**Kick-off: servo-hydraulic hexapod simulation table**

Vehicle-component test laboratories want to bolt whole assemblies (seats, battery packs, cooling modules) to a table and replay recorded road loads in all six directions. We'll build a servo-hydraulic hexapod simulation table for them, 20 a year.

**Performance**
- Specimen: 680 kg.
- Acceleration with that specimen: 9 g in heave, 6.5 g in surge, 6 g in sway; content up to 100 Hz.
- Travel, one axis at a time: ±150 mm surge and sway, ±100 mm heave, ±7.5° roll and pitch, ±10° yaw.
- Speed: 1.2 m/s surge and sway, 1.0 m/s heave.
- No play when the load reverses.

**What it must fit**
- The customers' fixtures: M12 bolts on a 150 mm grid, up to 1.9 x 1.6 m, on a face flat to 0.2 mm.
- A concrete reaction mass with a top of 3.0 x 2.5 m, which can be drilled for anchors.
- The hall's oil: 210 bar supply and 14 bar return on DN51 four-bolt flanges, 1,140 L/min at peak; a fine-filtered 210 bar line and a 3.5 bar drain, both DN16.
- A loading height of at most 1.5 m with the table parked.
- One lift by a 5 t crane: 4.5 t at most.

**Use**
- Indoors, with oil mist and dust, through long unattended runs.
- If power or oil fails, the table must come down by itself, without a drop.
- A faulty leg must come out with the table still in place.

**Cost:** works cost of €300,000 at most, without pump and controller.

**Who makes it:** we're a medium-sized machine builder with a normal machine shop, plate shop and welding bay. Foundries, forges, grinders, heat treaters, platers, large-part machinists, moulders and hydraulics dealers are all within reach.

## Design

**What the accelerations ask of a leg**

I allow 1.9 t of moving mass: 680 kg of specimen, about 870 kg of table, and the joints and rods that ride with it. At mid-stroke the legs stand 57° above level, so each gives 0.84 of its force upward and 0.54 sideways.

- Heave: 1,900 kg x 10 g / (6 x 0.84) = 37 kN a leg.
- Surge: 1,900 kg x 6.5 g = 121 kN. The worst leg lies 18° off the axis and takes 121 x 0.95 / (3 x 0.54) = 71 kN, plus 4 kN of weight: about 75 kN, which the overturning moment eases a little.
- Sway at 6 g comes to about 76 kN with the overturning moment, an estimate.

So the sideways figures size the legs.

**Leaning legs on three pedestals**

Upright legs would give the best heave, but hardly any sideways force. They are also too tall: the closed leg is 1,043 mm between ball centres, and with 204.5 mm below and 281 mm above it the deck would stand at 1,529 mm. Leaning legs in three pairs bring the parked deck down to 1,309.5 mm. The lower balls lie 1,005 mm out along a pedestal's middle line and 188 mm to each side of it, the upper ones 795 mm out and 150 mm to each side. The base is a clipped triangle of 2,461 x 2,145 mm, which fits the reaction mass.

A stroke of 272 mm leaves 136 mm each way. Heave of 100 mm takes 85 mm of that. Surge or sway of 150 mm either way uses 64 to 222 mm of the stroke.

**A cylinder with equal areas**

A single-rod cylinder of 100 mm bore and 70 mm rod would push on 7,854 mm² and pull on 4,006 mm², so the controller would see two different machines. I take a double-ended rod: 4,006 mm² x 19.6 MPa = 78.5 kN both ways at stall.

Contact seals on the piston would stick at small amplitudes. The piston seals by its gap alone, and the rod floats in two bronze bearings with six pressure-fed pockets each. Only a low-pressure seal at each end, beyond a drained gallery, and a wiper at the open top end touch it.

The barrel is 42CrMo4 with 14 mm of wall at its waist. If a spool shuts at speed, check valves spill the trapped oil into the supply at 280 bar, which is 28 MPa x 50 / 14 = 100 MPa in the wall and 112 kN in the leg. A 15 mm cushion at each end catches a runaway. I estimate up to 250 kN there in cold oil, so the M30 studs to the balls are tensioned to 280 kN: 489 MPa in their 27 mm waist.

**One valve a leg**

Heave at 1.0 m/s moves a leg at 0.87 m/s at most, or 209 L/min. One bought three-stage valve of 250 L/min does that, and the cost aim rules out a second. It sits on a manifold of 7075 aluminium, because that swings with the leg. Pressure and return cross the manifold from side to side, so one part serves left and right legs.

**Ball joints that take up their own wear**

Bought spherical bearings have clearance, which hammers at every reversal. A pair of crossed pivots needs four bearings and more height. I use a hardened 120 mm ball between two bronze cups. At the stall force of 78.5 kN they carry about 20 MPa in a push and 37 MPa in a pull.

Shims would need regular work, and a spring in the load path would be soft. So the thrust cup stands on a fine-threaded adjuster, M135 x 3. A small torsion spring turns it up whenever a pull unloads it. Its lead angle of 0.4° locks it against the push.

A ball lets the cylinder spin, which would wind up the hoses. A hardened key in each lower ball stops that. The neck reaches its cup at 27.7°, and the worst mix of stroke ends asks 26.8°, so the cushions act first.

**An aluminium shell for a table**

The same plates in steel would weigh 2.5 t, and surge would ask about 140 kN of a leg. A casting needs a pattern over 2 m long, which 20 a year won't repay. So the table is a closed shell of 6061-T6 plates, laser-cut and welded upside down under a 40 mm plasma-cut deck. Ribs run from three bosses to three tubes in the middle. Plates at the bosses are 15 to 20 mm thick for fatigue, and the outer skins 8 mm.

Welding warps it. Afterwards a subcontractor's portal mill cuts the three bosses to one plane, and from that plane faces the deck and taps 15 x 13 holes at 150 mm. Steel inserts take the M12 bolts. The joint blocks under the bosses are separate, turned and milled on ordinary machines.

**A flat base**

A deep frame could bring its own stiffness, but the reaction mass has plenty, and the crane limit argues against it. Two flame-cut S355 plates of 40 mm, 1,065 kg together, are welded along one seam, bedded on grout and held by nine M20 anchors. The pedestals are milled from block, placed on dowels and welded on.

**Hoses and leads**

A hexagonal block in the middle of the base shares out pressure, return, pilot and drain by four hoses to each leg. Four leads leave each leg. They are clipped just behind their plugs, so that the plugs don't take the whipping, then hang in a slack loop and run clipped over the base to a connector box.

**Building and servicing it**

1. Weld and dowel the base, then fit block and accumulator.
2. Build each leg: rod, bearings and caps, tail, foot with stroke sensor, manifold and valve, then both joints.
3. Bolt the closed legs to the pedestals and prop them.
4. Lower the table, bolt the upper joints, and hoist it onto stands to tighten them, never under a hanging load.
5. Connect, flush and calibrate.

With the table on stands 20 mm higher, a leg comes out by its twenty flange screws, once its lines are off.

**Check against the brief**

- Specimen of 680 kg and 9 g heave: met, 38 kN a leg at the lowest point.
- 6.5 g surge and 6 g sway: open. At mid-stroke a leg needs about 76 of its 78.5 kN, by estimate, and has them only while the legs move slowly, as the valve takes pressure at speed. The force must be worked out again with the heavier table; if it passes 78.5 kN, the bore must grow, and takes more oil. At +100 mm heave a leg would need 80 kN or more, so full surge and sway can't be had up there, but you ask for travel one axis at a time.
- 100 Hz: open. At mid-stroke the oil columns give a leg 2 x 1,400 MPa x 4,006 mm² / 136 mm = 82 kN/mm at most, so the loaded table resonates at about 68 Hz in heave and 31 Hz in surge. Whether valves and controller can drive it beyond that must be worked out before release, then tested.
- Travels: met; single-axis moves of ±174 mm sway, ±122 mm heave, 9° roll, 8.5° pitch and 12° yaw also fit.
- Surge and sway speed: met, at about 610 L/min.
- Heave speed: met, but only with two accumulators. At 1,140 L/min the table reaches about 0.9 m/s near the top. The bore that gives the sideways force costs this oil, and 114 L/min are missing (6 x 209 - 1,140). A full stroke of 200 mm lasts 0.2 s, so that is at most 114 x 0.2 / 60 = 0.38 L. A bladder accumulator of 20 L, filled to 150 bar, holds 14.3 L of gas at 210 bar and gives this oil for a drop of about 10 bar. A like one on return, filled to 7 bar, takes it up for a rise of about 1 bar. A sine with this peak speed averages 64% of it, about 800 L/min, so the hall's oil refills the first. That one stands before the service manifold's shut-off valve, so every stop cuts it off from the legs, while the one on return stays open to them. If the bore grows, both must be sized again.
- No play: by design, to be tested.
- Fixtures: met, with a deck of 2,175 x 1,870 mm. Flatness: faced to 0.1 mm, to be measured.
- Reaction mass: met for size, 2,461 x 2,145 mm on 3.0 x 2.5 m; the anchors' load in surge must be calculated before any are drilled. Oil connections: met, by DN51 four-bolt faces and DN16 hose ends on the block. Parked height: met, 1,309.5 mm.
- Mass: met. The estimate is 3.3 t, and a sum of the drawn pieces nearer 3.75 t.
- Oil or power failure: there are no brakes; the table sinks onto its cushions. That this is no drop isn't shown: a failure can leave a spool open, so the rate must be calculated for that case, and throttled if too fast. The rate is then to be tested.
- Long unattended runs: missed. By estimate the table's welds last 9 million cycles at 9 g, until the plates at the bosses are thicker.
- Oil mist and dust: wipers guard the balls and the open rod ends; how long they last isn't shown, and needs a long run in dust.
- Leg exchange: met; 20 mm of lift opens 17 mm square to the seats, and the two tapered registers need 14 mm.
- Cost: not costed, so the €300,000 stay open until every piece is priced. Six like legs, single valves, one manifold design and welded plate serve it.

Weak spots, of which I accept the last two:

- The table's welds have a finite life at a steady 9 g, by estimate 250 hours at 10 Hz. The walls meet the bosses without gussets, so these welds are ground. Gussets would bring new weld ends for cracks to start from, so the plates at the bosses must be made thicker, sized by a fatigue calculation for long unattended runs; their weight takes some of the surge margin.
- With all legs on their stops, the main hoses bend slightly tighter than their 165 mm. They must be lengthened or rerouted until they keep it there too.
- Changing a key means opening its joint.
- The table depends on an outside portal mill.

The model that follows doesn't yet have the thicker plates or the new hose runs. We won't release it for building until both are in, the bore is shown to be enough for surge and sway with the added weight, and the response up to 100 Hz and the rate of sinking are worked out. We supply the two accumulators with the table. They stand off the machine, on the service manifold, and must be there before you run heave at full speed. The one on pressure stays charged after a stop, so it comes with a bleed valve, to be opened before anyone works on its lines.

design.py (build123d, millimetres) builds the pieces and their assembly, and ends with product, the parts list, where each made piece names the folder of its shop programs. Its other words: bodies: what moves as one, the first standing still; joins: how the copies of a body hold; joints: a tree, each at 0 in the pose drawn; stops: copies that meet at the end of a range; loops: pins that close a linkage; cables: drawn only; order: each copy with the way it comes from, and how far; show: about six seconds of the product at work; stands: false if it is held, hung or bolted down; mounted: what a wall, door or bench holds; carries: the load of its use; yearly: how many are made in a year; spec: the ratings, loads, sizes and flows of such a product; drives: what moves each axis; tools: tool points with their payload. Part 1 of 4:

FILE: design.py
"""Servo-hydraulic hexapod simulation table for 680 kg, parked on its closed legs."""

import math
from collections import namedtuple

from build123d import *


# ---------------------------------------------------------------- axes
CORNERS = (210, 330, 90)  # where the pedestals stand, in degrees from +x
LOW_R, LOW_SPREAD, LOW_Z = 1005, 188, 204.5  # lower balls: out along a corner, to each side of it, height
UP_R, UP_SPREAD, UP_Z = 795, 150, 1028.5  # upper balls, parked
MID_RISE = 167  # the table's rise at mid-stroke, where the legs stand square on their seats
STROKE = 272
SWIVEL = 20  # degrees each way from parked; the neck meets the return cup 27.7 off its seat, the strokes' ends ask 26.8 and the travels 11
LEG_ROLL = 21  # the manifolds hang under the legs, turned outward by this
TABLE_TURN = -30  # the deck's long axis
FIT = 0.04  # play of a pilot, off the shaft
PRESSED, SLIPPED = -0.03, 0.03  # reamers for the two ends of a dowel

# ---------------------------------------------------------------- base
BASE_T = 40
BASE_END, BASE_END_W, BASE_CORNER = 1300, 450, 50
BASE_SEAM = 260  # two plates, butt-welded along this y and bedded on grout, not milled flat
OPENING_D, OPENING_R = 150, 780
ANCHOR_D, ANCHOR_R, ANCHOR_SPREAD = 22, 1230, 150  # for the M20 anchors of the reaction mass
EDGE_ROW, EDGE_ANCHOR, LEVELLERS = 790, -290, (-625, 60)  # along each long side; short screws close the jacking holes once the base is level
PED_IN, PED_OUT, PED_W, PED_H, PED_EAVE, PED_FACET = 915, 1155, 560, 210, 120, 30
PED_DOWEL_Y = 200
BLOCK_AF, BLOCK_H, BLOCK_SCREW_R = 350, 270, 130
COVER_R, COVER_W, COVER_H, COVER_PITCH = 130, 80, 40, 56  # it closes the flushing port of the pilot level, and carries the air bleed
BLOCK_LINES = {"pressure": (55, 60), "return": (155, 32), "drain": (218, 29), "pilot": (252, 29)}  # height, half spread of a pair of ports
INLET_D, INLET_TURN, INLET_RUN = 60, 30, 150
ACC_AT, ACC_TURN, ACC_D, ACC_L, ACC_H, ACC_CLAMPS = (430, -595), 60, 168, 300, 102, (-52, 52)
CLAMP_HOLES, CLAMP_W = 226, 30
BOX_L, BOX_W, BOX_H, BOX_HOLES, BOX_PITCH = 170, 64, 30, 154, 32
BOX_TURN, BOX_R, BOX_SIDE, BOX_STEP = 150, 730, 420, 80

# ---------------------------------------------------------------- ball joint: z from the ball's centre toward the leg
BALL_D, BALL_BACK = 120, -47
NECK_D, NECK_END = 64, 70
NECK_PILOT_D, NECK_PILOT = 45, 3
STUD_D, STUD_PITCH, STUD_L, STUD_THREAD, STUD_START = 30, 2, 140, 38, -37
STUD_WAIST, STUD_RELIEF, STUD_COLLAR_D, STUD_COLLAR_T, STUD_KEY = 27, 4, 36, 4, 12  # the collar is its stop
NUT_ROOM_D, NUT_SEAT, NUT_D, NUT_H = 64, -5, 58, 28
FLANGE_D, SEAT, FLANGE_TOP, FLANGE_PCD, JOINT_SCREWS = 240, -55, 5, 208, 10
TAPER_D, TAPER_H = 160, 7  # a 45 degree register, so that the table drops onto all six at once
HOUSING_BORE, HOUSING_FLOOR = 94, -57
RING_D, RING_TOP, RING_PCD, RING_SCREWS, RING_MOUTH, RING_GAP = 184, 36, 160, 16, 120, 0.3
# Both cups have the ball's own radius, and bear well away from its equator: 54 kN make 25 MPa in a pull and 14 in a push
THRUST_BAND, RETURN_BAND = (-40, -16), (12.5, 30)
CUP_D, CUP_FLOOR, CUP_TOP, CUP_MOUTH, CUP_PRESS = 136, -41, 28, 110, 0.08  # the return cup is pressed into its ring
PIN_D, CUP_PIN_R, CUP_PIN_L = 4, 64.5, 16  # the thrust cup can rise on its pin, but not turn
# The thrust cup stands on a threaded adjuster. Whenever a pull unloads it, a spring turns it up behind the cup; its lead angle of 0.4 degrees
# locks it against the push. So the preload follows load and wear, and no spring lies in the leg's load path
ADJUSTER_D, ADJUSTER_PITCH, ADJUSTER_BORE, ADJUSTER_LOW = 135, 3, 108, -52.5
NOTCH_W, NOTCH_H = 6, 7  # for the spring's upper leg
SPRING_D, SPRING_WIRE, SPRING_TURNS, SPRING_PITCH, SPRING_BEND, SPRING_TIPS = 97, 3.5, 2, 3.7, 5, (64, 61.5)  # as fitted
SPRING_WIND = 100  # degrees at most, for 4.3 N m; it runs through 52 of them, which take up 0.43 of wear, and is then wound on by three holes
SPRING_PIN_R, SPRING_PIN_L, SPRING_STOPS = 58, 8, 24
ARBOR_D, ARBOR_BORE, ARBOR_TOP, ARBOR_PRESS = 93, 88, -46, 0.08  # the guide centres the fully wound coils, which only open from there
# The key's axis lies in the equator, so that a swing doesn't wind the loaded ball round, and the tongue bears little but the leg's inertia
KEY_D, KEY_W, KEY_TIP, KEY_ROOT, KEY_END, KEY_HEAD = 18, 10, 48, 61.5, 87, (20, 2)
KEY_RING_D, KEY_RING_PLAY, KEY_RING_BORE, KEY_RING_H = 176, 0.15, 121, 24  # in an upper joint it is only a spacer
KEYWAY_L, KEYWAY_FLOOR, KEYWAY_CORNER, KEY_FILLET = 58.5, 41.5, 2, 1  # closed at both ends, with room for 20 degrees each way
BALL_WIPER_D, BALL_WIPER_T = 115, 2
# Each cup has a nipple of its own, for grease with molybdenum disulphide. Its two grooves end short of the keyway's path
THRUST_GREASE_Z, RETURN_GREASE_Z, GREASE_W, GREASE_DEPTH, GREASE_ARC, GREASE_CUTTER = -26, 21, 2, 1.5, 130, 40
NIPPLE_TURN, HEAD_TURN = 45, 216  # the flange's nipple; an upper joint is bolted on six holes further round

# ---------------------------------------------------------------- leg: z from the lower ball, x toward the manifold
FOOT_D, FOOT_TOP, FOOT_PCD, FOOT_CONE = 155, 102, 130, (112, 12)
FOOT_BORE, PILOT_H, BREATHER_R = 108, 3, 43
TAIL_D, TAIL_CONE, TAIL_FLANGE_T = 108, (168, 222), 22
TAIL_BORE, TAIL_PILOT_D, TAIL_PLAY = 84, 100, 0.1  # the play of the spigot at each end
# The bell parts from the tail housing at the top of its cone, and goes on after the tail screws are tight
BELL_ROOF, BELL_BORE, BELL_PILOT_D, BELL_PCD, BELL_SCREWS = 200, 74, 79, 91, 15
SOCKET_W, SOCKET_PLAY, SOCKET_TURN, OUTWARD_SOCKET = 16, 0.2, 120, 3  # the sockets look inward, but for that of the front right leg
BARREL_D, WAIST_D, BARREL_L, BARREL_MID, WAIST_L, CONE_L = 165, 128, 500, 670, 146, 35
FLAT_X, LEG_PCD, LEG_SCREWS, CAP_T = 76, 138, 12, 48
BORE, ROD_D, ROD_PLAY = 100, 70, 0.1  # 4006 mm2, 78.5 kN from 210 against 14 bar; chrome takes 0.04 of the play
PISTON_L, COLLAR_D, COLLAR_L, CUSHION, CUSHION_PLAY = 36, 96, 23, 15, 0.12  # it stops one leg that runs away alone with the loaded table
CUSHION_LEAD = 0.3  # on the collar and in the mouth of its recess
PISTON_PLAY, PISTON_GROOVES, PISTON_GROOVE_W = 0.14, (-10.5, -3.5, 3.5, 10.5), 1.5  # the piston seals by its gap, which passes 3 L/min at 210 bar
ROD_TAIL, ROD_BORE_L = 116, 400
BEARING_D, BEARING_IN, BEARING_OUT = 110, 88, 8  # inside and outside the barrel's end
BEARING_END_PLAY = 0.2  # the cap seats on the barrel, and the chamber's pressure holds the bearing against the cap
POCKETS, POCKET_SPAN, POCKET_CUTTER, POCKET_DEPTH = 6, (-60, 2), 40, 2
JET_BORE = 0.3  # 137 bar in the pockets: a bearing takes 2.3 L/min, and carries 40 kN on half its gap
FEED_Z, DRAIN_Z, GALLERY_D, GALLERY_W = -50, -24, 102, 10  # ring galleries, from the barrel's end
BEARING_RING, BEARING_RING_Z, CAP_RING = (105, 3), (-66, -37), (110, 2.5)
BEARING_RING_ROOM, BACKUP_T, BACKUP_SCARF, BACKUP_GAP = 4, 1.4, 30, 0.2  # each gallery O-ring lies between two back-up rings
RELIEF_D, RELIEF_W, RELIEF_FLANK = 112, 8, 20  # the seat is undercut at its cross holes, so that the O-rings pass them unhurt
SEAL_OD, SEAL_H, SEAL_ROOM, SEAL_HEEL = 85, 11.4, 12.5, 26.5  # ISO 5597 housing
WIPER_OD, WIPER_MOUTH, WIPER_H, WIPER_LIP, WIPER_Z = 78, 75.5, 5, 8, 37  # ISO 6195 type A housing
LVDT_D, LVDT_T, LVDT_PCD, COIL_D, COIL_BORE, COIL_L = 60, 8, 46, 20, 7, 400
CORE_D, CORE_L, CORE_START, CORE_ROD_D = 6, 100, 8, 4  # the core stays inside the coils over the whole stroke
GUIDE_D, GUIDE_L, SLEEVE_THREAD = 27, 398, 36  # the tube that carries the core and steadies the coils' end
SLEEVE_L, SHOULDER_D, SHOULDER_T = 19, 42, 3  # its shoulder is drawn up against the rod with 60 N m, and so keeps the stroke's zero

# ---------------------------------------------------------------- leg manifold: z from the barrel's middle
MAN_T, MAN_W, MAN_L = 110, 160, 496
MAN_SCREWS = [(y, z) for y in (-22, 22) for z in (-187, -125, 125, 187)]
MAN_DOWELS = [(22, -165), (-22, -165)]  # both at one end: warm, the aluminium grows 0.14 more than the barrel
CHAMBER_Z, PORT_D, PORT_RING, PILOT_D, PILOT_RING = 152, 16, (19, 2.5), 6, (7, 2)
MAIN_X, MAIN_Z = 108, {"pressure": -66, "return": 66}
GALLERY = {"work": (160, 0), "pressure": (MAIN_X, 44), "return": (MAIN_X, -44), "pilot": (143, 64), "drain": (168, -64), "sense": (136, -47),
           "spill": (135, 40)}  # x, y
LINK_X, GAUGE_X, TEST_X, TEST_Z, SENSE_Z, SPILL_Z, DRAIN_TEST_Z = 88, 164, 100, 146, 13, 18, -138
EYE_AT = (-40, 232)  # y, z of the thread for a lifting eye
STANDOFF_AT, STANDOFF_L = (154, -210), 36  # x, z of the drain's port
VALVE_Z, VALVE_L, VALVE_W, VALVE_H, VALVE_GRIP = -8, 152, 108, 65, 54
# ISO 10372-06-05, with A and B along the leg and P and T across it: port circle, bolts, X and Y, and the locating pin's hole
VALVE_PORTS, VALVE_BOLTS, VALVE_PILOT_Y, VALVE_PIN, VALVE_PIN_D = 50.8, (73, 85.7), 45.4, (25.4, -19.1), 8
CAN_D, CAN_L, CAN_H = 68, 84, 37
PILOT_BODY, PILOT_CAP = (88, 66, 38), (58, 48, 38)
VALVE_PLATE, CAP_PLATE, SOCKET_FLANGE = (64, 28), (24, 30), 30
SENSOR_AT, SENSOR_H = (-39, -CHAMBER_Z), 48
NOSE_D, NOSE_STEP, NOSE_END, CHECK_SEAT = 14, 29, 38, 9  # sensor and checks seal in a reamed step that is narrower than their thread
SAE25 = (52.4, 26.2, 70, 58, 20, 10, 25)  # ISO 6162-1 DN25: hole pitches, length, width, thickness, screw, bore
SAE51 = (77.8, 42.9, 102, 96, 25, 12, 50)  # ISO 6162-1 DN51
ELBOW_D, ELBOW_RISE, ELBOW_R = 28, 26, 42
MAIN_HOSE, SMALL_HOSE, CABLE_D = 38, 17, 6  # compact spiral DN25, which bends to R165; two-braid DN10, to R90
BAND_W, TIE_W, TIE_T, TIE_BORE = 19, 4.8, 1.3, 14  # steel bands hold the guard sleeves of the main hoses, and ties the cables of a leg
PLUGS = {8: (1, 8, 12, 3, 4), 18: (1.5, 12, 23, 4, 8), 20: (1.5, 14, 25, 4, 10), 24: (1.5, 14, 29, 4, 12)}  # ISO 9974-4: pitch, length, collar, its thickness, key
PLUG_L, PLUG_REACH = 55, 8.5  # M12 A-coded, IEC 61076-2-101

# ---------------------------------------------------------------- cable clips
# Each lead is clipped to its leg just behind its plug, and to the base from the end of its slack loop to its connector box
SPOOL_LEAD, FOOT_LEAD, UPPER_LEADS, ALL_LEADS = (0,), (3,), (0, 1, 2), (0, 1, 2, 3)
# P-clips DIN 3016-1, by the leads that they grip: bore, from its axis to the screw, straight run and arc of the lining
P_CLIPS = {1: (6, 11.5, 4, 275), 3: (12, 13.5, 5.9, 289), 4: (14, 14.5, 6.5, 292)}
CLIP_W, CLIP_T, CLIP_GRIP, CLIP_BEND, CLIP_HOLE, LINER_W, LINER_T = 12, 0.8, 1.8, 1.5, 5.3, 14.4, 1.5
CLIP_WASHER_D, CLIP_WASHER_T, CLIP_THREAD = 10, 1, 10
PILLAR_AF, PILLAR_H, PILLAR_THREAD, PILLAR_STUD, PILLAR_RELIEF = 16, 155, 10, 18, (7.7, 3)  # it brings a clip level with the plugs' ends
PILLARS = [(-44, 85, -35, SPOOL_LEAD), (-40, -200, 0, UPPER_LEADS)]  # y, z on the manifold; its clip's turn and leads
BELL_CLIP_Z, BELL_CLIP_SEAT = 140, (32, 0.5)  # on a spot face over the stroke sensor's socket
LOOP_CLIP, FOOT_CLIP = (550, 220), (490, 580)  # where the loops end: out toward the leg's side of the base, and along it
BOX_CLIP_R, BOX_RISE_R, BOX_ARCH = (560, 530), 610, 34  # neighbouring clips are staggered, for the driver
LANES = (396, 428, 460)  # from the block's middle
ROWS = [BOX_SIDE + BOX_STEP + side * BOX_PITCH / 2 for side in (-1, 1)]  # the front legs' leads run in line with their sockets
# The clips between a leg's loops and its box: direction, out along it, to its left, leads
LANE_CLIPS = [[(60, -ROWS[1], 150, UPPER_LEADS), (60, -ROWS[1], 410, ALL_LEADS)],
              [],
              [(30, LANES[1], -340, FOOT_LEAD),
               *[(a, LANES[0], side, ALL_LEADS) for a, side in ((30, -110), (30, 140), (90, 60), (150, -150), (150, 180), (150, 370))]],
              [(90, -LANES[2], 120, ALL_LEADS), (60, -ROWS[0], 200, ALL_LEADS)],
              [(150, LANES[2], -340, FOOT_LEAD), *[(150, LANES[2], side, ALL_LEADS) for side in (-150, 120, 300)]],
              [(90, LANES[1], 0, UPPER_LEADS), *[(a, LANES[1], side, ALL_LEADS) for a, side in ((90, 130), (150, -120), (150, 150), (150, 335))]]]

# ---------------------------------------------------------------- table: x along the deck, heights above the floor
DECK_L, DECK_W, DECK_T, DECK_TOP = 2175, 1870, 40, 1309.5
DECK_SEAM = 75  # two plates, butt-welded between two rows of holes
GRID, GRID_ROWS, INSERT_D, INSERT_L = 150, (15, 13), 18, 22
# The welded table goes to a subcontractor's portal mill, which cuts the three bosses to one plane, and from that plane faces the deck flat to 0.1.
# Facing takes only the warp, 3 at most, and the deck is drawn at its plate's thickness
WARP = 3
INSERT_SUNK, INSERT_KEY = 0.5, 2  # inserts lie under their face, so that a bolt clamps its fixture or flange to the aluminium
LIFT_X = 670
POST_D, POST_BORE, POST_Z = 110, 66, 1149.5
KEEL_D, KEEL_BORE, KEEL_Z, KEEL_R = 170, 130, 939.5, 420
BOSS_D, BOSS_Z = 450, 1160
BOSS_WALL, BOSS_FLOOR, BOSS_PILOT_D, BOSS_PILOT = 25, 36, 80, 14
KNUCKLE_D, KNUCKLE_Z, KNUCKLE_FACET = 440, 975, (1060, 50)  # joint block: its lowest level; where its front facet starts, and its slope
KNUCKLE_SCREWS, KNUCKLE_GRIP, KNUCKLE_WELL, KNUCKLE_DOWEL = [(x, y) for x in (-19, 29) for y in (-122, 122)], 42, 45, (-150, 0)
WASHER_D, WASHER_BORE, WASHER_T = 44, 21, 8  # DIN 7349: a boss screw, drawn up to 150 kN (480 N m), puts 132 MPa on the aluminium
BOSS_INSERT_D, BOSS_INSERT_L = 30, 34
SEAT_INSERT_D, SEAT_INSERT_L = 16, 20  # for the flange screws: each holds 109 kN in the block, twice its screw's preload
RIM_X, RIM_Y, SIDE_POST_X = 975, 795, -185
WALL_T, WALL_Z, RIB_T, RIB_PROUD, SKIN_T = 15, 1165, 20, 14, 8
# The plates round the bosses are sized for fatigue: 9 g with 680 kg make +-8 MPa at the ribs' welds, and +-4 across the cheeks' seams
BOSS_PLATE_T, CHEEK_T, BOSS_SKIN_T = 20, 20, 15
WEB_T, VENT_D, WINDOW_D = 15, 12, 110  # inner webs and their windows
SKIN_LOW, SKIN_HIGH, FLOOR_Z, FLOOR_T = 973, 1173, 958, 10  # undersides
NEAR_CHEEK_LIFT = 11  # at its boss; the plate then ends under the deck
SKIN_VENTS = {"Side skin": (95, -75), "Boss skin": (60, -331)}
NOTCH_GAP = 0.3  # between a skin and a post
PLATE_L, PLATE_H, PLATE_T, PLATE_INSET = 240, 88, 2, 7

# ---------------------------------------------------------------- sizes that follow
DECK_Z = DECK_TOP - DECK_T
BARREL_LOW, BARREL_HIGH = BARREL_MID - BARREL_L / 2, BARREL_MID + BARREL_L / 2
TAIL_TOP = BARREL_LOW - CAP_T
VALVE_X = FLAT_X + MAN_T
PISTON_Z = BARREL_LOW + BEARING_IN - CUSHION + COLLAR_L + PISTON_L / 2
X, Y, Z = Vector(1, 0, 0), Vector(0, 1, 0), Vector(0, 0, 1)


def turned(angle, out, side=0, z=0):
    """A point that lies out along the given direction, and to its left."""
    return Vector(out, side, z).rotate(Axis.Z, angle)


def frame(at, z_dir, x_dir=None):
    """A place with its z along z_dir and its x as near to x_dir as can be."""
    z_dir = Vector(z_dir).normalized()
    return Plane(at, x_dir=x_dir and x_dir - z_dir * x_dir.dot(z_dir), z_dir=z_dir).location


def spot(place, x=0, y=0, z=0):
    return (place * Pos(x, y, z)).position


def way(place, x=0, y=0, z=1):
    return (spot(place, x, y, z) - place.position).normalized()


Leg = namedtuple("Leg", "side hand low high place low_seat high_seat")


def lay_leg(corner, hand):
    """The leg from a corner's pedestal to the boss over the next side; hand 1 leans anticlockwise."""
    side = corner + 60 * hand
    low, high = turned(corner, LOW_R, hand * LOW_SPREAD, LOW_Z), turned(side, UP_R, -hand * UP_SPREAD, UP_Z)
    square = high + Z * MID_RISE - low
    place = frame(low, high - low, -Z) * Rot(Z=-hand * LEG_ROLL)
    return Leg(side, hand, low, high, place, frame(low, square, turned(side, 1)), frame(high, -square, turned(side, 1)))


LEGS = [lay_leg(corner, hand) for corner in CORNERS for hand in (1, -1)]
LEG_L = (LEGS[0].high - LEGS[0].low).length
ROD_TOP = LEG_L - NECK_END

# ---------------------------------------------------------------- holes
Drilling = namedtuple("Drilling", "at along d depth thread pitch threaded seat_d seat_depth through reamed flat cone",
                      defaults=(0, 0, 0, 0, 0, False, False, False, None))  # cone: a countersink's diameter and angle
SCREWS = {4: (0.7, 3.3, 4.5, 7, 3), 5: (0.8, 4.2, 5.5, 8.5, 4), 6: (1, 5, 6.6, 10, 5), 8: (1.25, 6.8, 9, 13, 6), 10: (1.5, 8.5, 11, 16, 8),
          12: (1.75, 10.2, 13.5, 18, 10), 16: (2, 14, 17.5, 24, 14), 20: (2.5, 17.5, 22, 30, 17), 24: (3, 21, 26, 36, 19)}  # pitch, tap drill, clearance, ISO 4762 head and key


def tapped(at, along, size, threaded, pitch=None, depth=None, through=False):
    core, pitch = (size - pitch, pitch) if pitch else SCREWS[size][1::-1]
    return Drilling(Vector(at), along, core, depth or (threaded if through else threaded + 3 * pitch), size, pitch, threaded, through=through)


def clearance(at, along, size, depth, sunk=0):
    return Drilling(Vector(at), along, SCREWS[size][2], depth, seat_d=(SCREWS[size][3] + 2) * bool(sunk), seat_depth=sunk, through=True)


def passage(at, along, d, depth, ring=None, through=False):
    """A plain hole; a face O-ring gets a seat that backs its outside and squeezes it by a fifth."""
    seat_d, seat_depth = (ring[0] + 2 * ring[1], 0.8 * ring[1]) if ring else (0, 0)
    return Drilling(Vector(at), along, d, depth, seat_d=seat_d, seat_depth=seat_depth, through=through)


def dowel_hole(at, along, d, depth):
    return Drilling(Vector(at), along, d, depth, reamed=True)


def port(at, along, size, depth):
    """An oilway whose mouth is an ISO 9974-1 port."""
    pitch, length = PLUGS[size][:2]
    return tapped(at, along, size, length + 4, pitch, depth)


def circle_of(count, pcd, z, start=0.5):
    return [turned(360 * (k + start) / count, pcd / 2, 0, z) for k in range(count)]


def four(place, long, wide, z=0):
    return [spot(place, a * long / 2, b * wide / 2, z) for a, b in ((1, 1), (-1, 1), (-1, -1), (1, -1))]


def sae_threads(place, sae):
    return [tapped(at, -way(place), sae[5], 1.5 * sae[5] + 5) for at in four(place, *sae[:2])]


def drillings(holes):
    """What the drills, counterbores and taps take away."""
    solids = []
    for hole in holes:
        line, z = [(0, -0.5)], -0.5
        if hole.cone:
            mouth, angle = hole.cone
            line += [(mouth / 2, z), (mouth / 2, 0)]
            z = (mouth - (hole.thread or hole.d)) / 2 / math.tan(math.radians(angle / 2))
        for d, end in ((hole.seat_d, hole.seat_depth), (hole.thread, hole.threaded), (hole.d, hole.depth)):
            if d and end > z:
                line += [(d / 2, z), (d / 2, end)]
                z = end
        pointed = not (hole.flat or hole.through)
        line.append((0, z + pointed * hole.d / 2 / math.tan(math.radians(59))))
        solids.append(frame(hole.at, hole.along) * Solid.revolve(half_section(line), 360, Axis.Z))
    return solids


# ---------------------------------------------------------------- turned outlines: (radius, z), with a third number for a chamfer
def outline(*corners):
    points = []
    for k, (r, z, *size) in enumerate(corners):
        for other in (corners[k - 1], corners[k + 1]) if size else ():
            step = size[0] / math.dist(other[:2], (r, z))
            points.append((r + (other[0] - r) * step, z + (other[1] - z) * step))
        if not size:
            points.append((r, z))
    return points


def on_ball(z, d=BALL_D):
    return (math.sqrt(d * d / 4 - z * z), z)


def spherical(a, b):
    """Two neighbours that both lie on the ball are joined by its arc."""
    return all(abs(math.hypot(*p) - BALL_D / 2) < 1e-6 for p in (a, b)) and abs(a[1] - b[1]) > 10


def half_section(points):
    edges = []
    for a, b in zip(points, [*points[1:], points[0]]):
        p, q = Vector(a[0], 0, a[1]), Vector(b[0], 0, b[1])
        if spherical(a, b):
            edges.append(Edge.make_three_point_arc(p, (p + q).normalized() * p.length, q))
        elif (p - q).length > 1e-6:
            edges.append(Edge.make_line(p, q))
    return Face(Wire(edges))


def groove_section(groove):
    mouth, root, z0, z1 = groove
    return half_section([(mouth / 2, z0), (root / 2, z0), (root / 2, z1), (mouth / 2, z1)])


HOUSING_OUT = outline((HOUSING_BORE / 2, SEAT - TAPER_H), ((TAPER_D - 0.2) / 2 - TAPER_H, SEAT - TAPER_H), ((TAPER_D - 0.2) / 2, SEAT),
                      (FLANGE_D / 2, SEAT, 1), (FLANGE_D / 2, FLANGE_TOP, 1.5), (RING_D / 2, FLANGE_TOP))
KEY_RING_LOW, KEY_RING_TOP = -KEY_RING_H / 2, KEY_RING_H / 2
CUP_ROOM = CUP_FLOOR - 0.5
HOUSING_IN = outline((RING_D / 2, FLANGE_TOP), (KEY_RING_D / 2, FLANGE_TOP, 0.5), (KEY_RING_D / 2, KEY_RING_LOW), (CUP_D / 2, KEY_RING_LOW, 1),
                     (CUP_D / 2, CUP_ROOM), (ADJUSTER_D / 2, CUP_ROOM), (ADJUSTER_D / 2, HOUSING_FLOOR), (HOUSING_BORE / 2, HOUSING_FLOOR),
                     (HOUSING_BORE / 2, SEAT - TAPER_H))
THREAD_RELIEF = (ADJUSTER_D - 2 * ADJUSTER_PITCH, CUP_D + 1, HOUSING_FLOOR, ADJUSTER_LOW)  # mouth and root diameters, from, to
FLANGE_HOLES = [clearance(at, -Z, 12, FLANGE_TOP - SEAT, 13) for at in circle_of(JOINT_SCREWS, FLANGE_PCD, FLANGE_TOP)]
HOUSING_THREADS = [tapped(at, -Z, 10, 21) for at in circle_of(RING_SCREWS, RING_PCD, KEY_RING_LOW)]
SPRING_HOLES = [dowel_hole(turned(360 * k / SPRING_STOPS, SPRING_PIN_R, SPRING_BEND - (SPRING_WIRE + PIN_D) / 2, SEAT - TAPER_H), Z, PIN_D + PRESSED,
                           HOUSING_FLOOR - SEAT + TAPER_H)._replace(through=True) for k in range(SPRING_STOPS)]


def nipple_hole(angle, d, z):
    return tapped(turned(angle, d / 2, 0, z), turned(angle, -1), 6, 8, depth=(d - CUP_D) / 2 + 1, through=True)


THRUST_NIPPLE, RETURN_NIPPLE = nipple_hole(NIPPLE_TURN, FLANGE_D, THRUST_GREASE_Z), nipple_hole(180, RING_D, RETURN_GREASE_Z)

RING_LOW = FLANGE_TOP + RING_GAP
RETAINER_OUT = outline((RING_D / 2 - 2, RING_LOW), (RING_D / 2, RING_LOW, 0.5), (RING_D / 2, RING_TOP, 1.5), (RING_PCD / 2, RING_TOP))
RETAINER_IN = outline((RING_PCD / 2, RING_TOP), (RING_MOUTH / 2, RING_TOP, 0.5), (RING_MOUTH / 2, CUP_TOP, 1), (CUP_D / 2, CUP_TOP),
                      (CUP_D / 2, KEY_RING_TOP, 1), (KEY_RING_D / 2, KEY_RING_TOP), (KEY_RING_D / 2, RING_LOW, 0.5), (RING_D / 2 - 2, RING_LOW))
RETAINER_HOLES = [clearance(at, -Z, 10, RING_TOP - KEY_RING_TOP, 11) for at in circle_of(RING_SCREWS, RING_PCD, RING_TOP)]

KEY_RING_R, KEY_R, KEY_NECK = (KEY_RING_D - KEY_RING_PLAY) / 2, (KEY_D - FIT) / 2, KEY_END - KEY_HEAD[1]
KEY_RING_OUT = outline((RING_PCD / 2, KEY_RING_LOW), (KEY_RING_R, KEY_RING_LOW, 0.6), (KEY_RING_R, KEY_RING_TOP, 0.6), (RING_PCD / 2, KEY_RING_TOP))
KEY_RING_IN = outline((RING_PCD / 2, KEY_RING_TOP), (KEY_RING_BORE / 2, KEY_RING_TOP, 0.5), (KEY_RING_BORE / 2, KEY_RING_LOW, 0.5),
                      (RING_PCD / 2, KEY_RING_LOW))
KEY_RING_HOLES = [clearance(at, Z, 10, KEY_RING_H) for at in circle_of(RING_SCREWS, RING_PCD, KEY_RING_LOW)]
RING_PIN_HOLE = passage((-CUP_PIN_R, 0, KEY_RING_LOW), Z, PIN_D + 0.2, 7)
KEY_SEAT = Drilling(X * KEY_RING_R, -X, KEY_D, KEY_RING_R - BALL_D / 2 + 1, seat_d=KEY_HEAD[0] + 0.5, seat_depth=KEY_RING_R - KEY_NECK + 0.1,
                    through=True, reamed=True)
KEY_OUT = outline((0, KEY_TIP), (KEY_R, KEY_TIP, 0.5), (KEY_R, KEY_NECK), (KEY_HEAD[0] / 2, KEY_NECK), (KEY_HEAD[0] / 2, KEY_END, 0.5), (0, KEY_END))
KEY_RELIEF = (KEY_HEAD[0], KEY_D - 0.6, KEY_NECK - 1.5, KEY_NECK)

ADJUSTER_MID = (ADJUSTER_D + ADJUSTER_BORE) / 4
ADJUSTER_OUT = outline((ADJUSTER_MID, ADJUSTER_LOW), (ADJUSTER_D / 2, ADJUSTER_LOW, 1), (ADJUSTER_D / 2, CUP_FLOOR, 1), (ADJUSTER_MID, CUP_FLOOR))
ADJUSTER_IN = outline((ADJUSTER_MID, CUP_FLOOR), (ADJUSTER_BORE / 2, CUP_FLOOR, 0.5), (ADJUSTER_BORE / 2, ADJUSTER_LOW, 0.5),
                      (ADJUSTER_MID, ADJUSTER_LOW))
NOTCH_Y = (SPRING_WIRE - NOTCH_W) / 2 - SPRING_BEND
SPRING_Z = HOUSING_FLOOR + SPRING_WIRE / 2
ARBOR_LOW, ARBOR_MID, ARBOR_SEAT_R = SEAT - TAPER_H, ARBOR_BORE / 2 + 1, (HOUSING_BORE + ARBOR_PRESS) / 2
ARBOR_OUT = outline((ARBOR_MID, ARBOR_LOW), (ARBOR_SEAT_R, ARBOR_LOW, 0.3), (ARBOR_SEAT_R, HOUSING_FLOOR - 0.5), (ARBOR_D / 2, HOUSING_FLOOR + 0.5),
                    (ARBOR_D / 2, ARBOR_TOP, 1), (ARBOR_MID, ARBOR_TOP))
ARBOR_IN = outline((ARBOR_MID, ARBOR_TOP), (ARBOR_BORE / 2, ARBOR_TOP, 0.5), (ARBOR_BORE / 2, ARBOR_LOW, 0.5), (ARBOR_MID, ARBOR_LOW))

Grease = namedtuple("Grease", "z gallery holes path_r")


def grease_ways(z):
    """A gallery round the cup, and a hole from it into each groove; path_r: where the middle of the grooves' cutter runs."""
    face = on_ball(z)[0]
    holes = [passage((0, side * (CUP_D / 2 - 1.5), z), Y * -side, GREASE_W, CUP_D / 2 - face - 1.5, through=True) for side in (-1, 1)]
    return Grease(z, (CUP_D + 1, CUP_D - 3, z - 2, z + 2), holes, face + GREASE_DEPTH - GREASE_CUTTER / 2)


THRUST_GREASE, RETURN_GREASE = grease_ways(THRUST_GREASE_Z), grease_ways(RETURN_GREASE_Z)
CUP_R, PRESSED_R, CUP_NOSE_R = (CUP_D - FIT) / 2, (CUP_D + CUP_PRESS) / 2, (RING_MOUTH - FIT) / 2
CUP_LIP, CUP_RIM = map(on_ball, THRUST_BAND)
THRUST_CUP_OUT = outline((CUP_LIP[0], CUP_FLOOR), (CUP_R, CUP_FLOOR, 1), (CUP_R, CUP_RIM[1], 0.5), CUP_RIM)
THRUST_CUP_IN = [CUP_RIM, CUP_LIP, (CUP_LIP[0], CUP_FLOOR)]
CUP_PIN_HOLE = dowel_hole((-CUP_PIN_R, 0, CUP_RIM[1]), -Z, PIN_D + SLIPPED, 6.5)
RETURN_CUP_OUT = outline(on_ball(RETURN_BAND[0]), (PRESSED_R, RETURN_BAND[0], 0.5), (PRESSED_R, CUP_TOP, 0.6), (CUP_NOSE_R, CUP_TOP),
                         (CUP_NOSE_R, RING_TOP, 0.5), (CUP_MOUTH / 2, RING_TOP))
RETURN_CUP_IN = [(CUP_MOUTH / 2, RING_TOP), *map(on_ball, RETURN_BAND[::-1])]
WIPER_GROOVE = (2 * on_ball(RETURN_BAND[1])[0] - 1, BALL_WIPER_D, RETURN_BAND[1], RETURN_BAND[1] + BALL_WIPER_T)

STUD_SEAT = NECK_PILOT + 0.5
STUD_STOP, STUD_END = NECK_END + STUD_SEAT, STUD_START + STUD_L
COLLAR_ROOM = (STUD_COLLAR_D / 2 + 0.5, STUD_STOP - STUD_COLLAR_T - 1.5)
BALL_OUT = outline((NUT_ROOM_D / 2 + 2, BALL_BACK), on_ball(BALL_BACK), on_ball(NECK_D / 2)[::-1], (NECK_D / 2, NECK_END, 0.5),
                   ((NECK_PILOT_D - FIT) / 2, NECK_END, 0.6), ((NECK_PILOT_D - FIT) / 2, NECK_END + NECK_PILOT, 0.5),
                   (COLLAR_ROOM[0] + 1, NECK_END + NECK_PILOT))
BALL_IN = outline((COLLAR_ROOM[0] + 1, NECK_END + NECK_PILOT), (COLLAR_ROOM[0], NECK_END + NECK_PILOT, 0.5), (*COLLAR_ROOM, 1),
                  (STUD_D / 2 + 1, COLLAR_ROOM[1]), (STUD_D / 2 + 1, NUT_SEAT), (NUT_ROOM_D / 2, NUT_SEAT, 1.5),
                  (NUT_ROOM_D / 2, BALL_BACK, 1), (NUT_ROOM_D / 2 + 2, BALL_BACK))
STUD_OUT = outline((0, STUD_START), (STUD_D / 2, STUD_START, 1.5), (STUD_D / 2, STUD_START + STUD_THREAD),
                   (STUD_WAIST / 2, STUD_START + STUD_THREAD + STUD_RELIEF), (STUD_WAIST / 2, STUD_STOP - STUD_COLLAR_T, 1),
                   (STUD_COLLAR_D / 2, STUD_STOP - STUD_COLLAR_T), (STUD_COLLAR_D / 2, STUD_STOP), (STUD_D / 2, STUD_STOP),
                   (STUD_D / 2, STUD_END, 1.5), (0, STUD_END))
STUD_GROOVE = (STUD_COLLAR_D, STUD_WAIST, STUD_STOP, STUD_STOP + STUD_RELIEF)
STUD_PILOT = Drilling(Z * STUD_START, Z, STUD_KEY + 0.2, STUD_KEY + 3, flat=True)  # for the broach, with room for its chips
STUD_THREADS = [(STUD_START, STUD_START + STUD_THREAD), (STUD_END, STUD_STOP + STUD_RELIEF)]
SPANNER_HOLES = [passage(turned(a, NECK_D / 2, 0, NECK_END - 12), turned(a, -1), 8, 7) for a in (90, 270)]
KEY_SEATS = [leg.low_seat * Rot(Z=-90 * leg.hand) for leg in LEGS]  # x toward the key, on the uphill side
KEY_DIP = way(KEY_SEATS[0], 1, 0, 0).get_angle(way(LEGS[0].place)) - 90  # as the parked ball sees it
KEYWAY_PLACE = frame((0, 0, 0), X.rotate(Axis.Y, KEY_DIP), Z)

LVDT_Z = FOOT_TOP + PILOT_H
FOOT_OUT = outline((NECK_D / 2, NECK_END), (FOOT_CONE[0] / 2, NECK_END), (FOOT_D / 2, NECK_END + FOOT_CONE[1]), (FOOT_D / 2, FOOT_TOP, 0.5),
                   ((FOOT_BORE - TAIL_PLAY) / 2, FOOT_TOP), ((FOOT_BORE - TAIL_PLAY) / 2, LVDT_Z, 0.5), (0, LVDT_Z))
FOOT_IN = outline((0, NECK_END + STUD_SEAT), (NECK_PILOT_D / 2, NECK_END + STUD_SEAT), (NECK_PILOT_D / 2, NECK_END, 1), (NECK_D / 2, NECK_END))
FOOT_THREAD = tapped((0, 0, NECK_END), Z, STUD_D, LVDT_Z - NECK_END, STUD_PITCH, through=True)
FOOT_HOLES = [clearance(at, Z, 10, FOOT_TOP - NECK_END, 16) for at in circle_of(LEG_SCREWS, FOOT_PCD, NECK_END)]
BREATHER_HOLE = tapped((BREATHER_R, 0, NECK_END), Z, 10, 8, 1, LVDT_Z - NECK_END, through=True)  # vents the tail housing, and drains it
LVDT_THREADS = [tapped(at, -Z, 5, 9) for at in circle_of(3, LVDT_PCD, LVDT_Z)]

BELL_TOP, BELL_PILOT_R = TAIL_CONE[1], (BELL_PILOT_D - TAIL_PLAY) / 2
BELL_OUT = outline((FOOT_PCD / 2, FOOT_TOP), (FOOT_D / 2, FOOT_TOP, 0.5), (FOOT_D / 2, TAIL_CONE[0]), (TAIL_D / 2, BELL_TOP), (BELL_PILOT_R, BELL_TOP),
                   (BELL_PILOT_R, BELL_TOP + PILOT_H, 0.5), (BELL_BORE / 2, BELL_TOP + PILOT_H))
BELL_IN = outline((BELL_BORE / 2, BELL_TOP + PILOT_H), (BELL_BORE / 2, BELL_ROOF, 0.5), (FOOT_BORE / 2, BELL_ROOF, 1.5), (FOOT_BORE / 2, FOOT_TOP, 0.5),
                  (FOOT_PCD / 2, FOOT_TOP))
BELL_HOLES = [clearance(at, Z, 8, BELL_TOP - BELL_ROOF) for at in circle_of(BELL_SCREWS, BELL_PCD, BELL_ROOF)]
BELL_THREADS = [tapped(at, Z, 10, 17) for at in circle_of(LEG_SCREWS, FOOT_PCD, FOOT_TOP)]
BELL_CLIP_THREAD = tapped((FOOT_D / 2, 0, BELL_CLIP_Z), -X, 5, CLIP_THREAD)._replace(seat_d=BELL_CLIP_SEAT[0], seat_depth=BELL_CLIP_SEAT[1])
TAIL_OUT = outline((BELL_PCD / 2, BELL_TOP), (TAIL_D / 2, BELL_TOP), (TAIL_D / 2, TAIL_TOP - TAIL_FLANGE_T, 2),
                   (BARREL_D / 2, TAIL_TOP - TAIL_FLANGE_T, 1), (BARREL_D / 2, TAIL_TOP, 1), ((TAIL_PILOT_D - TAIL_PLAY) / 2, TAIL_TOP),
                   ((TAIL_PILOT_D - TAIL_PLAY) / 2, TAIL_TOP + PILOT_H, 0.5), (TAIL_BORE / 2 + 3, TAIL_TOP + PILOT_H))
TAIL_IN = outline((TAIL_BORE / 2 + 3, TAIL_TOP + PILOT_H), (TAIL_BORE / 2, TAIL_TOP + PILOT_H, 1), (TAIL_BORE / 2, BELL_TOP + 45),
                  (BELL_BORE / 2, BELL_TOP + 30), (BELL_BORE / 2, BELL_TOP + PILOT_H + 0.5), (BELL_PILOT_D / 2, BELL_TOP + PILOT_H + 0.5),
                  (BELL_PILOT_D / 2, BELL_TOP, 0.5), (BELL_PCD / 2, BELL_TOP))
TAIL_HOLES = [clearance(at, -Z, 12, TAIL_FLANGE_T) for at in circle_of(LEG_SCREWS, LEG_PCD, TAIL_TOP)]
TAIL_THREADS = [tapped(at, Z, 8, 16) for at in circle_of(BELL_SCREWS, BELL_PCD, BELL_TOP)]
SOCKET_Z = FOOT_TOP + SOCKET_W / 2
SOCKET_MOUTH = frame((FOOT_D / 2 + 4, 0, SOCKET_Z), X, Z)


def both_ends(half):
    return [(r, -z) for r, z in half[::-1]] + half


BARREL_OUT = both_ends(outline((WAIST_D / 2, WAIST_L / 2), (BARREL_D / 2, WAIST_L / 2 + CONE_L), (BARREL_D / 2, BARREL_L / 2, 1),
                               (LEG_PCD / 2, BARREL_L / 2)))
CAP_RING_SEAT = (BEARING_D / 2 + 3.3, BARREL_L / 2 - 0.8 * CAP_RING[1])
BARREL_IN = both_ends(outline((BORE / 2, WAIST_L / 2), (BORE / 2, BARREL_L / 2 - BEARING_IN, 1), (BEARING_D / 2, BARREL_L / 2 - BEARING_IN),
                              (BEARING_D / 2, CAP_RING_SEAT[1] - 2.2), (BEARING_D / 2 + 0.8, CAP_RING_SEAT[1]),
                              CAP_RING_SEAT, (CAP_RING_SEAT[0], BARREL_L / 2), (LEG_PCD / 2, BARREL_L / 2)))[::-1]
BEARING_PORTS = [end * (BARREL_L / 2 + z) for z in (FEED_Z, DRAIN_Z) for end in (-1, 1)]
RELIEF_RAMP = (RELIEF_D - BEARING_D) / 2 / math.tan(math.radians(RELIEF_FLANK))
BARREL_RELIEFS = [[(r, middle + z) for r, z in both_ends([(RELIEF_D / 2, RELIEF_W / 2), (BEARING_D / 2, RELIEF_W / 2 + RELIEF_RAMP)])]
                  for middle in BEARING_PORTS]
BARREL_THREADS = [tapped(at, Z * -end, 12, 23) for end in (-1, 1) for at in circle_of(LEG_SCREWS, LEG_PCD, end * BARREL_L / 2)]
BARREL_HOLES = [*[passage((FLAT_X, 0, end * CHAMBER_Z), -X, PORT_D, FLAT_X - BORE / 2 + 2, through=True) for end in (-1, 1)],
                *[passage((FLAT_X, 0, z), -X, PILOT_D, FLAT_X - BEARING_D / 2 + 1, through=True) for z in BEARING_PORTS],
                *[tapped((FLAT_X, y, z), -X, 10, 14.5, depth=17.5) for y, z in MAN_SCREWS],
                *[dowel_hole((FLAT_X, y, z), -X, 8 + PRESSED, 10) for y, z in MAN_DOWELS]]

# Bearing and cap: z outward from the barrel's end. Leakage gathers in the cap, behind the seal, and runs back through the bearing to the drain.
BEARING_R = (BEARING_D - FIT) / 2
BEARING_OUTSIDE = outline((BORE / 2, -BEARING_IN), (BEARING_R, -BEARING_IN, 1), (BEARING_R, BEARING_OUT, 1), (BORE / 2, BEARING_OUT))
BEARING_INSIDE = outline((BORE / 2, BEARING_OUT), (ROD_D / 2, BEARING_OUT, 0.5), (ROD_D / 2, CUSHION - BEARING_IN, 1),
                         (COLLAR_D / 2, CUSHION - BEARING_IN),
                         (COLLAR_D / 2, -BEARING_IN, CUSHION_LEAD), (BORE / 2, -BEARING_IN))

RING_GROOVE_D, RING_GROOVE_W = BEARING_D - 1.6 * BEARING_RING[1], BEARING_RING_ROOM + 2 * BACKUP_T
BEARING_GROOVES = [*[(BEARING_D, GALLERY_D, z - GALLERY_W / 2, z + GALLERY_W / 2) for z in (FEED_Z, DRAIN_Z)],
                   *[(BEARING_D, RING_GROOVE_D, z - RING_GROOVE_W / 2, z + RING_GROOVE_W / 2) for z in BEARING_RING_Z]]
BACKUP_Z = [z + side * (RING_GROOVE_W - BACKUP_T) / 2 for z in BEARING_RING_Z for side in (-1, 1)]
LEAK_R = 43
JET_HOLES = [tapped(turned(a, GALLERY_D / 2, 0, FEED_Z), turned(a, -1), 6, 8, depth=15, through=True) for a in range(0, 360, 360 // POCKETS)]
LEAK_HOLES = [hole for a in (90, 270) for hole in (passage(turned(a, LEAK_R, 0, BEARING_OUT), -Z, 5, BEARING_OUT - DRAIN_Z + 3),
                                                  passage(turned(a, GALLERY_D / 2, 0, DRAIN_Z), turned(a, -1), 4, GALLERY_D / 2 - LEAK_R))]
CAP_OUT = outline((LEG_PCD / 2, 0), (BARREL_D / 2, 0, 1), (BARREL_D / 2, CAP_T, 1.5), (LEG_PCD / 2, CAP_T))
CAP_BORE, CAP_RECESS = ROD_D + 0.5, BEARING_D + 0.15
CAP_IN = outline((LEG_PCD / 2, CAP_T), (TAIL_PILOT_D / 2, CAP_T, 0.5), (TAIL_PILOT_D / 2, CAP_T - PILOT_H - 0.5),
                 (WIPER_MOUTH / 2, CAP_T - PILOT_H - 0.5, 0.5),
                 (WIPER_MOUTH / 2, WIPER_Z), (CAP_BORE / 2, WIPER_Z), (CAP_BORE / 2, BEARING_OUT + 3, 0.5), (LEAK_R + 3, BEARING_OUT + 3),
                 (LEAK_R + 3, BEARING_OUT + BEARING_END_PLAY), (CAP_RECESS / 2, BEARING_OUT + BEARING_END_PLAY),
                 (CAP_RECESS / 2, 0, 0.5), (LEG_PCD / 2, 0))
CAP_GROOVES = [(CAP_BORE, SEAL_OD, SEAL_HEEL - SEAL_ROOM, SEAL_HEEL), (CAP_BORE, WIPER_OD, WIPER_Z, WIPER_Z + WIPER_H)]
CAP_HOLES = [clearance(at, -Z, 12, CAP_T, 13) for at in circle_of(LEG_SCREWS, LEG_PCD, CAP_T)]

ROD_R, COLLAR_R, PISTON_R = (ROD_D - ROD_PLAY) / 2, (COLLAR_D - CUSHION_PLAY) / 2, (BORE - PISTON_PLAY) / 2
COLLAR_END = PISTON_L / 2 + COLLAR_L
ROD_OUT = outline((0, ROD_TAIL), (ROD_R - 1.5, ROD_TAIL), (ROD_R, ROD_TAIL + 4), (ROD_R, PISTON_Z - COLLAR_END),
                  (COLLAR_R, PISTON_Z - COLLAR_END, CUSHION_LEAD),
                  (COLLAR_R, PISTON_Z - PISTON_L / 2), (PISTON_R, PISTON_Z - PISTON_L / 2, 0.5), (PISTON_R, PISTON_Z + PISTON_L / 2, 0.5),
                  (COLLAR_R, PISTON_Z + PISTON_L / 2),
                  (COLLAR_R, PISTON_Z + COLLAR_END, CUSHION_LEAD), (ROD_R, PISTON_Z + COLLAR_END), (ROD_R, ROD_TOP - 4), (ROD_R - 1.5, ROD_TOP),
                  (NECK_PILOT_D / 2 + 3, ROD_TOP))
ROD_IN = outline((NECK_PILOT_D / 2 + 3, ROD_TOP), (NECK_PILOT_D / 2, ROD_TOP, 1), (NECK_PILOT_D / 2, ROD_TOP - STUD_SEAT), (0, ROD_TOP - STUD_SEAT))
ROD_GROOVES = [(BORE, BORE - 2, PISTON_Z + z - PISTON_GROOVE_W / 2, PISTON_Z + z + PISTON_GROOVE_W / 2) for z in PISTON_GROOVES]
ROD_THREAD = tapped((0, 0, ROD_TOP), -Z, STUD_D, 38, STUD_PITCH, depth=300)._replace(flat=True)
ROD_HOLLOW = tapped((0, 0, ROD_TAIL), Z, SLEEVE_THREAD, SLEEVE_L + 4, 2, depth=ROD_BORE_L)._replace(flat=True)
SHOULDER_SEAT = outline((0, ROD_TAIL), (SHOULDER_D / 2 + 0.5, ROD_TAIL), (SHOULDER_D / 2 + 0.5, ROD_TAIL + SHOULDER_T), (0, ROD_TAIL + SHOULDER_T))

# The manifold. Pressure and return cross it from side to side, so that one design serves left and right legs.
FEED_AT, DRAIN_AT = BARREL_L / 2 + FEED_Z, BARREL_L / 2 + DRAIN_Z
VALVE_PLACE = frame((VALVE_X, 0, VALVE_Z), X, Z)  # A lies toward its +x, and P toward its -y


def main_port(line, side):
    return frame((MAIN_X, side * MAN_W / 2, MAIN_Z[line]), Y * side, Z * side)


def from_end(line, end, size, to):
    return port((*GALLERY[line], end * MAN_L / 2), Z * -end, size, MAN_L / 2 - end * to)


def from_side(side, x, z, size, to):
    return port((x, side * MAN_W / 2, z), Y * -side, size, MAN_W / 2 - side * to)


def cavity(y, z):
    """For a cartridge: its port, and under that a reamed bore with a lead-in for the nose's seal."""
    nose = dowel_hole((VALVE_X - NOSE_STEP, y, z), -X, NOSE_D, NOSE_END + 3 - NOSE_STEP)
    return [port((VALVE_X, y, z), -X, 18, NOSE_STEP), nose._replace(cone=(NOSE_D + 2, 60))]


PLUGGED = [from_end("work", -1, 20, VALVE_Z - VALVE_PORTS / 2), from_end("work", 1, 20, VALVE_Z + VALVE_PORTS / 2),  # valve to chambers
           from_end("pressure", -1, 24, SPILL_Z), from_end("return", 1, 24, VALVE_Z),
           from_end("spill", 1, 18, SPILL_Z),  # the upper check to the pressure gallery
           port((FLAT_X, GALLERY["spill"][1], SPILL_Z), X, 18, GALLERY["spill"][0] + 2 - FLAT_X),
           *[from_side(side, MAIN_X, VALVE_Z, 18, side * VALVE_PORTS / 2) for side in (-1, 1)],
           from_end("pilot", 1, 20, -2), from_end("drain", 1, 20, -2), from_end("drain", -1, 20, 2),
           from_side(1, GALLERY["pilot"][0], VALVE_Z, 8, VALVE_PILOT_Y - 2), from_side(-1, GALLERY["drain"][0], VALVE_Z, 8, 2 - VALVE_PILOT_Y),
           *[hole for line, side, z in (("pilot", 1, FEED_AT), ("drain", -1, DRAIN_AT)) for end in (-1, 1)  # to and from the bearings
             for hole in (port((VALVE_X, GALLERY[line][1], end * z), -X, 8, VALVE_X - LINK_X - 1), from_side(side, LINK_X, end * z, 8, -2 * side))],
           from_end("sense", -1, 20, SENSE_Z - 3), from_side(-1, GALLERY["sense"][0], SENSE_Z, 8, 0),  # upper chamber to the sensor
           *[from_side(1, x, z, 18, MAN_W / 2 - 19) for x, z in ((GAUGE_X, SENSOR_AT[1]), (GAUGE_X, TEST_Z), (TEST_X, -TEST_Z), (TEST_X, TEST_Z))],  # test points
           from_side(-1, GALLERY["sense"][0], SENSOR_AT[1], 8, GALLERY["sense"][1]),
           port((VALVE_X, GALLERY["drain"][1], DRAIN_TEST_Z), -X, 8, VALVE_X - GALLERY["drain"][0])]
GAUGE_LINES = [passage((GAUGE_X, MAN_W / 2, SENSOR_AT[1]), -Y, 11, MAN_W / 2 - SENSOR_AT[0]),
               passage((GAUGE_X, MAN_W / 2, TEST_Z), -Y, 11, MAN_W / 2),
               passage((TEST_X, MAN_W / 2, -TEST_Z), -Y, 11, MAN_W / 2 - GALLERY["pressure"][1]),
               passage((TEST_X, MAN_W / 2, TEST_Z), -Y, 11, MAN_W / 2)]
PILOT_INLET, DRAIN_OUTLET = from_end("pilot", -1, 20, 2), from_side(-1, *STANDOFF_AT, 18, 19 - MAN_W / 2)
CARTRIDGES = {"sense": SENSOR_AT, "pressure": (-SENSOR_AT[0], SENSOR_AT[1]), "spill": (-SENSOR_AT[0], TEST_Z)}  # the gallery at its nose: y, z
CAVITIES = [hole for at in CARTRIDGES.values() for hole in cavity(*at)]
SENSOR_PORT, *CHECK_PORTS = CAVITIES[::2]
NOSE_WAYS = [passage((VALVE_X, *at), -X, NOSE_D - 1, VALVE_X - GALLERY[line][0]) for line, at in CARTRIDGES.items()]
WORK_PORTS = [*[passage((FLAT_X, 0, end * CHAMBER_Z), X, PORT_D, GALLERY["work"][0] - FLAT_X, PORT_RING) for end in (-1, 1)],
              passage((VALVE_X, 0, VALVE_Z - VALVE_PORTS / 2), -X, PORT_D, VALVE_X - GALLERY["work"][0] + 4, PORT_RING),
              passage((VALVE_X, 0, VALVE_Z + VALVE_PORTS / 2), -X, PORT_D, VALVE_X - GALLERY["sense"][0] + 4, PORT_RING),
              *[passage((VALVE_X, side * VALVE_PORTS / 2, VALVE_Z), -X, PORT_D, VALVE_X - MAIN_X + 4, PORT_RING) for side in (-1, 1)]]
PILOT_PORTS = [*[passage((FLAT_X, 0, z), X, PILOT_D, LINK_X - FLAT_X + 1, PILOT_RING) for z in BEARING_PORTS],
               *[passage((VALVE_X, side * VALVE_PILOT_Y, VALVE_Z), -X, PILOT_D, VALVE_X - GALLERY[line][0] + 1, PILOT_RING)
                 for line, side in (("pilot", 1), ("drain", -1))]]
MAN_SCREW_HOLES = [clearance((VALVE_X, y, z), -X, 10, MAN_T, 12) for y, z in MAN_SCREWS]
EYE_THREAD = tapped((VALVE_X, *EYE_AT), -X, 8, 15)
PILLAR_THREADS = [tapped((VALVE_X, y, z), -X, PILLAR_THREAD, PILLAR_STUD + 3) for y, z, *_ in PILLARS]
MANIFOLD_HOLES = [*[passage((MAIN_X, MAN_W / 2, z), -Y, SAE25[6], MAN_W, through=True) for z in MAIN_Z.values()],
                  *PLUGGED, *GAUGE_LINES, PILOT_INLET, DRAIN_OUTLET, *CAVITIES, *NOSE_WAYS, *WORK_PORTS, *PILOT_PORTS, *MAN_SCREW_HOLES,
                  *[hole._replace(threaded=18, depth=21) for line in MAIN_Z for side in (-1, 1)
                    for hole in sae_threads(main_port(line, side), SAE25)],
                  *[tapped(at, -X, 10, 19) for at in four(VALVE_PLACE, *VALVE_BOLTS)], passage(spot(VALVE_PLACE, *VALVE_PIN), -X, VALVE_PIN_D, 7),
                  *[dowel_hole((FLAT_X, y, z), X, 8 + SLIPPED, 12) for y, z in MAN_DOWELS], EYE_THREAD, *PILLAR_THREADS]

PILLAR_OUT = outline((0, -PILLAR_STUD), (PILLAR_THREAD / 2, -PILLAR_STUD, 1), (PILLAR_THREAD / 2, 0), (PILLAR_AF / 2 + 2, 0, 2.2),
                     (PILLAR_AF / 2 + 2, PILLAR_H, 2.2), (0, PILLAR_H))
PILLAR_GROOVE = (PILLAR_AF + 4, PILLAR_RELIEF[0], -PILLAR_RELIEF[1], 0)
PILLAR_CLIP_THREAD = tapped(Z * PILLAR_H, -Z, 5, CLIP_THREAD)._replace(flat=True)

# The distribution block. On each of four levels three bores meet in the middle, and a port for each leg runs into them.
BLOCK_MAINS, BLOCK_SMALLS = ("pressure", "return"), ("pilot", "drain")


def block_port(angle, line, side=0):
    height, spread = BLOCK_LINES[line]
    return frame(turned(angle, BLOCK_AF / 2, side * spread, height), turned(angle, 1), turned(angle, 0, side or -1))


def block_drilling(angle, line, side=0):
    place = block_port(angle, line, side)
    depth = BLOCK_AF / 2 - (BLOCK_LINES[line][1] * math.tan(math.radians(30)) + 4 if side else 3)
    if line in BLOCK_SMALLS:
        return port(place.position, -way(place), 18 if side else 20, depth)
    return tapped(place.position, -way(place), 33, 22, 2, depth) if side else passage(place.position, -way(place), SAE51[6], depth)


BLOCK_SCREW_HOLES = [clearance(turned(a + 60, BLOCK_SCREW_R, 0, BLOCK_H), -Z, 20, BLOCK_H) for a in CORNERS]
COVER_PLACE = Rot(Z=CORNERS[0]) * Pos(COVER_R, 0, BLOCK_H)
COVER_HOLES = [clearance(at, -Z, 10, COVER_H) for at in four(Pos(), COVER_PITCH, COVER_PITCH, COVER_H)]
COVER_PORT, COVER_BLEED = passage((0, 0, 0), Z, PORT_D, COVER_H / 4, PORT_RING), port(Z * COVER_H, -Z, 8, 3 * COVER_H / 4)
BLOCK_HOLES = [*[block_drilling(a, line) for a in CORNERS for line in BLOCK_LINES],
               passage(COVER_PLACE.position, -Z, PORT_D, BLOCK_H - BLOCK_LINES["pilot"][0]),
               *[tapped(at, -Z, 10, 19) for at in four(COVER_PLACE, COVER_PITCH, COVER_PITCH)],
               *[block_drilling(leg.side, line, -leg.hand) for leg in LEGS for line in BLOCK_LINES],
               *[hole for a in CORNERS for line in BLOCK_MAINS for hole in sae_threads(block_port(a, line), SAE51)], *BLOCK_SCREW_HOLES]
